**Kick-off: reducer flange, CF63 to CF40**

Laboratories keep running out of small ports on their ultra-high-vacuum chambers. They want to put a CF40 gauge, valve or window on a spare CF63 port without pushing it far from the chamber. We will make a reducer flange for them, 1,000 a year, at a works cost of €70 or less.

**It must fit**
- Both joints follow ISO 3669 and use copper gaskets.
- Chamber port: 113.5 mm across, 17.5 mm thick, eight holes on a 92.2 mm circle. Gasket 82.4 mm across, 2 mm thick. Customers use M8 or 5/16-24 bolts, 50 mm long, with nuts and 1.6 mm washers.
- Instrument: 70 mm across, 12.7 mm thick, six 6.7 mm holes on a 58.7 mm circle. Gasket 48.2 mm across with a 37 mm hole, 2 mm thick. Customers' screws are 1/4-28 UNF, 22.2 mm long, with 1.6 mm washers.

**Targets**
- Adds no more than 20 mm between port and instrument, and stays within the port's outline, since neighbouring ports are close.
- Passes at least 80 l/s of air in molecular flow.
- Serves at 1e-13 mbar; helium leak below 1e-9 mbar·l/s.
- Bakes at 450 °C with both joints made.
- Takes a sealing load of up to 300 N per millimetre of gasket edge, and instrument screws tightened to 16 N·m.
- The instrument can be changed while the reducer stays on the chamber.
- Either joint can be tested with helium from outside once it is closed.

**Making it**

Our precision machine shop will make it in lots of about a hundred. Its lathe's boring bars have only 3 to 5 degrees of front relief, and there is no budget for form inserts or dies.

**Design reasoning**

**What the joints ask of the body**

The standard fixes the two seals, so the free questions are what lies between them and how it is made. The loads come from crushing copper. At 300 N/mm, the large edge, 77.2 mm across, takes π × 77.2 × 300 = 73 kN. The small one, 41.9 mm across, takes 39 kN. Air pressure adds only 0.1 MPa × 4,680 mm² = 470 N over the large seal.

The worst moment for the body is when the large joint is tightened and the instrument is not yet on. The bolts then pull 7.5 mm outside the edge and try to dish the disc. The small joint, made later, bends it the other way.

**One disc, with a seal in each face**

The usual way to change size is two flanges welded to a short tube. With flanges of 17.5 and 12.7 mm, that is already 30.2 mm before any tube, against a limit of 20 mm. It also adds welds to leak-test and pay for. A single disc with one seal cut into each face has neither problem.

The disc is 113.5 mm across, like the port, and 17.5 mm thick. Two such flanges, two washers and an M8 nut of about 6.8 mm stack to 45 mm, so the customer's 50 mm bolts reach.

**Screw holes that must not reach the vacuum**

The instrument has to come off while the reducer stays on, so its screws need threads in the disc. Loose nuts would sit out of reach behind it. But the 58.7 mm screw circle lies inside the 77.2 mm seal of the opposite face. A hole tapped right through would let air into the chamber, so the six holes are blind.

Their depth settles the thickness:
- A 22.2 mm screw, less 12.7 mm of instrument flange and 1.6 mm of washer, engages 7.9 mm.
- Full thread runs to 9.5 mm, so the screw does not bottom.
- The 5.5 mm tap drill goes to 12.5 mm, over three pitches further, for the tap's lead. Its point ends at 13.5 mm.
- The large face's floor lies 1.2 mm deep, which leaves 17.5 − 1.2 − 13.5 = 2.8 mm of vacuum wall.

In a 12.7 mm disc the same hole would break through.

**Is 17.5 mm stiff enough?**

Between the two recess floors the disc is 15.1 mm thick. Treated as a plain ring, it carries a moment of 73 kN × 7.5 mm / 2π = 87,000 N·mm. The stress at the bore is 6 × 87,000 / (19.05 × 15.1² × ln(56.75/19.05)) = 110 MPa. Annealed 304 yields at about 205 MPa. The sum ignores the holes, so a trial closure has to confirm it.

**The bore**

The bore is 38.1 mm, just wider than the 37 mm hole in the small gasket, so a larger one would gain little. It passes 11.6 l/s per cm² × 11.4 cm² × 0.69, with the length taken as the full 17.5 mm, about 91 l/s. By the same sum a 35 mm bore would pass about 75 l/s and miss the target.

**Edges that bite, and a gasket that stays put**

Both knife edges have the standard profile. The tip lies 0.65 mm below the flat land and the sealing flank falls outward at 20 degrees to the land, as far as the recess wall. When the lands meet, a 2 mm gasket reaches 1.0 mm into each flange, so each tip has bitten 0.35 mm. The flank pushes copper outward and the wall holds it.

The recesses are 82.5 and 48.3 mm across, which centres each gasket with 0.1 mm of play. The 0.2 mm root radius begins about 1.3 mm down the large wall and 1.5 mm down the small one, below the gasket's corner. The inner flank slopes 30 degrees to the axis, and a pointed turning insert can follow it.

**Letting helium in**

A closed joint hides the gasket's rim. Two opposite grooves on each face, 1.6 mm wide, lead to it from outside. They are 1.3 mm deep at the recess wall, so they open 0.3 mm beyond the gasket's face and helium reaches the sealing side. The large face's grooves run to the rim and deepen to 1.7 mm. Those of the small face end 38.8 mm from the axis, past the instrument's 35 mm radius. All four lie on one diameter, midway between holes of both patterns.

**Room for two sets of fasteners**

The eight bolt holes are 8.4 mm, which clears M8 and 5/16. On the small face their centres lie 11.1 mm outside the instrument's rim. A 16 mm washer clears it by 3.1 mm, so the large bolts can be tightened with the instrument in place.

**Steel, and which way it came out of the mill**

The edges must be much harder than copper and stay so through a bake. Aluminium would soften at 450 °C. 316LN would serve but costs more, so the cost aim picks 304, solution annealed.

The wall under the screw holes lies across the bar's length. Inclusions run along the bar and could leak straight through it. The bar is therefore ordered remelted (ESR), which leaves few of them. It is worth its price where 2.8 mm of steel separates air from vacuum.

**Cutting it at a thousand a year**

Forging would save chips, but there is no money for dies. Castings risk pores. Each flange starts as a slug sawn from round bar.

1. The lathe turns one side, with its land, inner flank and floor in one chucking, and bores the hole. It then holds the rim in soft jaws and turns the other side. No jaw touches an edge.
2. The machining centre drills the bolt holes, roughs the sealing flanks in steps, mills the grooves, and drills and taps the blind holes. Stock drills and cutters set the hole and groove widths. Chamfers remove most burrs, and the grooves' outer ends are stoned.
3. The sealing flanks are ground last. Turning them would be quicker, but a boring bar with 3 to 5 degrees of relief cannot follow a 20 degree flank down into a wall. A V-rimmed CBN wheel plunges flank and wall together while the flange turns. It leaves circular marks and no radial scratch, and takes off the groove burrs at the wall.
4. The flange is washed, rinsed, dried and helium tested. It stays bare, since a coating could give off gas.

**What is bought, and how it goes on**

We buy only the bar. The customer supplies gaskets, bolts and screws, and the factory assembles nothing.

On site, the large gasket goes into the port, then the reducer, then eight bolts tightened crosswise. The small gasket, the instrument and its six screws follow. Then the joints are tested, baked and tested again.

**Check against the brief**

- Added length, 20 mm at most: met, 17.5 mm.
- Within the port's outline: met in size, 113.5 mm on 113.5 mm, though the gasket's play can set the rim about 0.1 mm off centre.
- Port, instrument, gaskets and fasteners: met, to the sizes above.
- Flow, at least 80 l/s: met by calculation, about 91 l/s.
- 1e-13 mbar and helium leak below 1e-9 mbar·l/s: to be tested. Every flange gets a helium test, including the walls under the blind holes. That finds leaks but not outgassing, which has to be measured on a baked flange.
- Sealing load of 300 N/mm: to be tested; 110 MPa calculated against 205 MPa.
- Screws at 16 N·m: to be tested. With a torque coefficient of 0.2, each pulls 16,000 / (0.2 × 6.35) = 12.6 kN. Over about 126 mm² of thread that is 100 MPa, 0.85 of shear yield. A slipperier lubricant raises the pull, and below a coefficient of about 0.17 the threads would yield. We would advise 9 N·m, which gives 7.1 kN a screw and 43 kN in all, above the 39 kN needed. But 16 N·m stays open until the buyer fixes the lubricant or the threads are made stronger.
- Bake at 450 °C: not met by calculation, since hot 304 is weaker and the threads have the least margin. It yields at about 120 MPa, or 69 MPa in shear. If the screws keep their pull, the threads carry 100 MPa after 16 N·m, but 56 MPa after 9 N·m. The disc needs a steel that is stronger when hot, or the buyer must agree to 9 N·m; a trial bake then has to confirm it.
- Instrument changed with the reducer in place: met.
- Helium access to both joints: met, two grooves on each face.
- Works cost of €70: not costed. Bar stock without dies, 304 and standard cutters serve it; grinding and remelted bar work against it.

Three weak spots remain. A screw fitted without its washer reaches the end of the full thread. A stripped thread cannot be drilled deeper without spending the vacuum wall. And the standard's sizes leave only 0.65 mm between each bolt hole and the large recess, 0.35 mm at the surface after the edge breaks.

design.py (build123d, millimetres) builds the pieces and their assembly, and ends with product, the parts list, where each made piece names the folder of its shop programs. Its other words: bodies: what moves as one, the first standing still; order: each copy with the way it comes from, and how far; part_of: the larger machine; yearly: how many are made in a year; spec: the ratings, loads, sizes and flows of such a product.

FILE: design.py
"""CF zero-length reducer flange, DN63 to DN40, lying on its small face."""
from math import radians, tan

from build123d import *


# Body
OUTSIDE_D = 113.5
THICKNESS = 17.5
BORE_D = 38.1
RIM_CHAMFER = 1
BORE_CHAMFER = 0.4
EDGE_BREAK = 0.1  # on the recess walls and leak-check grooves, where a burr would catch the gasket

# Knife edge of ISO 3669, the same on both faces; depths are from the land
TIP_DEPTH = 0.65
FLOOR_DEPTH = 1.2
OUTER_FLANK = 20  # degrees to the land, from the tip as far as the wall
INNER_FLANK = 30  # degrees to the axis
FLOOR_R = 0.4
ROOT_R = 0.2

# Large face: takes a CF63 flange and its copper gasket (ISO 3669)
LARGE_RECESS_D = 82.5
LARGE_TIP_D = 77.2
LARGE_SEAL = LARGE_RECESS_D, LARGE_TIP_D
BOLT_CIRCLE_D = 92.2
BOLT_COUNT = 8
BOLT_START = 180 / BOLT_COUNT  # the holes straddle the leak grooves
BOLT_HOLE_D = 8.4  # clears 5/16-24 and M8
HOLE_CHAMFER = 0.2

# Small face: takes a CF40 flange and its copper gasket (ISO 3669)
SMALL_RECESS_D = 48.3
SMALL_TIP_D = 41.9
SMALL_SEAL = SMALL_RECESS_D, SMALL_TIP_D
SCREW_CIRCLE_D = 58.7
SCREW_COUNT = 6

# The holes take screws 7/8 inch long, with washers, through the 6.7 holes of a mate 12.7 thick;
# they are blind, since the metal under them is vacuum wall
THREAD_D = 6.35
THREAD_PITCH = 25.4 / 28
THREAD_DEPTH = 9.5  # full thread; the tap's lead runs on below it
THREAD_MOUTH_D = 6.8
TAP_DRILL_D = 5.5
TAP_DRILL_DEPTH = 12.5
DRILL_POINT = 140

# Leak-check grooves, two on each face, along y
GROOVE_W = 1.6
GROOVE_DEPTH = 1.3
GROOVE_RIM_DEPTH = 1.7  # those of the large face deepen toward the rim
SMALL_GROOVE_END = 38  # radius, just past the rim of the CF40 mate


def flank_depth(radius, tip_d):
    """Depth of the sealing flank under the land."""
    return TIP_DEPTH + (radius - tip_d / 2) * tan(radians(OUTER_FLANK))


def seal_profile(recess_d, tip_d):
    """(radius, height over the land), from the foot of the knife edge over its tip to the top of the wall."""
    wall, tip = recess_d / 2, tip_d / 2
    foot = tip - (FLOOR_DEPTH - TIP_DEPTH) * tan(radians(INNER_FLANK))
    return [(foot, -FLOOR_DEPTH), (tip, -TIP_DEPTH), (wall, -flank_depth(wall, tip_d)), (wall, 0)]


def make_reducer_flange():
    large_face = Plane.XY.offset(THICKNESS)
    small_face = Plane.XY.rotated((0, 180, 0))
    with BuildPart() as flange:
        # Disc with a chamfered rim
        with BuildSketch():
            Circle(OUTSIDE_D / 2)
        extrude(amount=THICKNESS)
        chamfer(flange.edges().filter_by(GeomType.CIRCLE), RIM_CHAMFER)

        # Gasket recess and knife edge in each face
        for face, seal in (large_face, LARGE_SEAL), (small_face, SMALL_SEAL):
            with BuildSketch(Plane(face.origin, face.x_dir, -face.y_dir)) as recess:
                Polygon((0, 0), (0, -FLOOR_DEPTH), *seal_profile(*seal), align=None)
                fillet(recess.vertices().group_by(Axis.X)[1], FLOOR_R)
                fillet(recess.vertices().group_by(Axis.X)[-1].sort_by(Axis.Y)[0], ROOT_R)
            revolve(mode=Mode.SUBTRACT)
            chamfer(flange.edges(Select.LAST).sort_by(face.location.z_axis)[-1], EDGE_BREAK)

        # Bore
        Hole(BORE_D / 2)
        chamfer(flange.edges(Select.LAST).filter_by(GeomType.CIRCLE), BORE_CHAMFER)

        # Bolt holes, chamfered at both ends
        for face in large_face, small_face:
            with Locations(face), PolarLocations(BOLT_CIRCLE_D / 2, BOLT_COUNT, BOLT_START):
                CounterSinkHole(BOLT_HOLE_D / 2, BOLT_HOLE_D / 2 + HOLE_CHAMFER, counter_sink_angle=90)

        # Blind tapped holes: thread, tap drill and drill point
        with Locations(small_face), PolarLocations(SCREW_CIRCLE_D / 2, SCREW_COUNT):
            CounterSinkHole(THREAD_D / 2, THREAD_MOUTH_D / 2, THREAD_DEPTH, counter_sink_angle=90)
            Hole(TAP_DRILL_D / 2, TAP_DRILL_DEPTH)
            with Locations((0, 0, -TAP_DRILL_DEPTH)):
                Cone(0, TAP_DRILL_D / 2, TAP_DRILL_D / 2 / tan(radians(DRILL_POINT / 2)),
                     align=(Align.CENTER, Align.CENTER, Align.MAX), mode=Mode.SUBTRACT)

        # Leak-check grooves of the large face, from the recess to the rim
        with BuildSketch(Plane.YZ.shift_origin(large_face.origin)):
            inner, outer = LARGE_RECESS_D / 2 - ROOT_R, OUTSIDE_D / 2
            Polygon((inner, 0), (inner, -GROOVE_DEPTH), (outer, -GROOVE_RIM_DEPTH), (outer, 0), align=None)
            mirror(about=Plane.YZ)
        extrude(amount=GROOVE_W / 2, both=True, mode=Mode.SUBTRACT)
        chamfer(flange.edges(Select.LAST).filter_by(Axis.Y).group_by(Axis.Z)[-1], EDGE_BREAK)

        # Leak-check grooves of the small face
        with BuildSketch(small_face):
            with PolarLocations((SMALL_RECESS_D / 2 + SMALL_GROOVE_END) / 2, 2, 90):
                SlotCenterToCenter(SMALL_GROOVE_END - SMALL_RECESS_D / 2, GROOVE_W)
        extrude(amount=-GROOVE_DEPTH, mode=Mode.SUBTRACT)
        chamfer(flange.edges(Select.LAST).filter_by(Axis.Y).group_by(Axis.Z)[0], EDGE_BREAK)
    return flange.part


if __name__ == "__main__":
    assembly = Compound(children=[
        Location((0, 0, 0)) * make_reducer_flange(),  # Reducer flange-1
    ])

product = {
    "name": "CF zero-length reducer flange, DN63 to DN40",
    "yearly": 1000,
    "pieces": {
        "Reducer flange": {
            # Remelted (ESR), annealed bar: stringers would leak along the axis under the blind holes
            "folder": "reducer_flange", "material": "stainless steel 304", "finish": "stainless steel",
            "threads": [{"male": False, "d": THREAD_D, "pitch": THREAD_PITCH,
                         "from": [*hole.position], "to": [*(hole.position + (0, 0, THREAD_DEPTH))]}
                        for hole in PolarLocations(SCREW_CIRCLE_D / 2, SCREW_COUNT)],
        },
    },
    "bodies": {"flange": ["Reducer flange-1"]},
    "order": [{"put": ["Reducer flange-1"]}],
    "part_of": "ultra-high-vacuum chamber",
    "spec": {
        "size": [OUTSIDE_D, OUTSIDE_D, THICKNESS],
        "grams": 1100,
        "mates": [["Reducer flange-1", "CF63 flange", [0, 0, THICKNESS], [0, 0, 1]],
                  ["Reducer flange-1", "CF40 flange", [0, 0, 0], [0, 0, -1]]],
        "vacuum": ["Reducer flange-1"],
        "wetted": ["Reducer flange-1"],
        # The ratings hold with copper gaskets, which the user supplies with the bolts
        "mbar": 1e-13,
        "bake_c": 450,
        "range_c": [-200, 450],
        # The 1 bar is the air outside, over vacuum within, and no rating for overpressure; the gaskets
        # also press on the knife edges, with 200 to 300 N a millimetre
        "loads": [{"in": "Reducer flange-1", "bar": 1}],
        "flows": [{"of": "vacuum", "bar": 1, "in": [0, 0, 2], "out": [0, 0, THICKNESS - 2], "bore": 38}],
    },
}
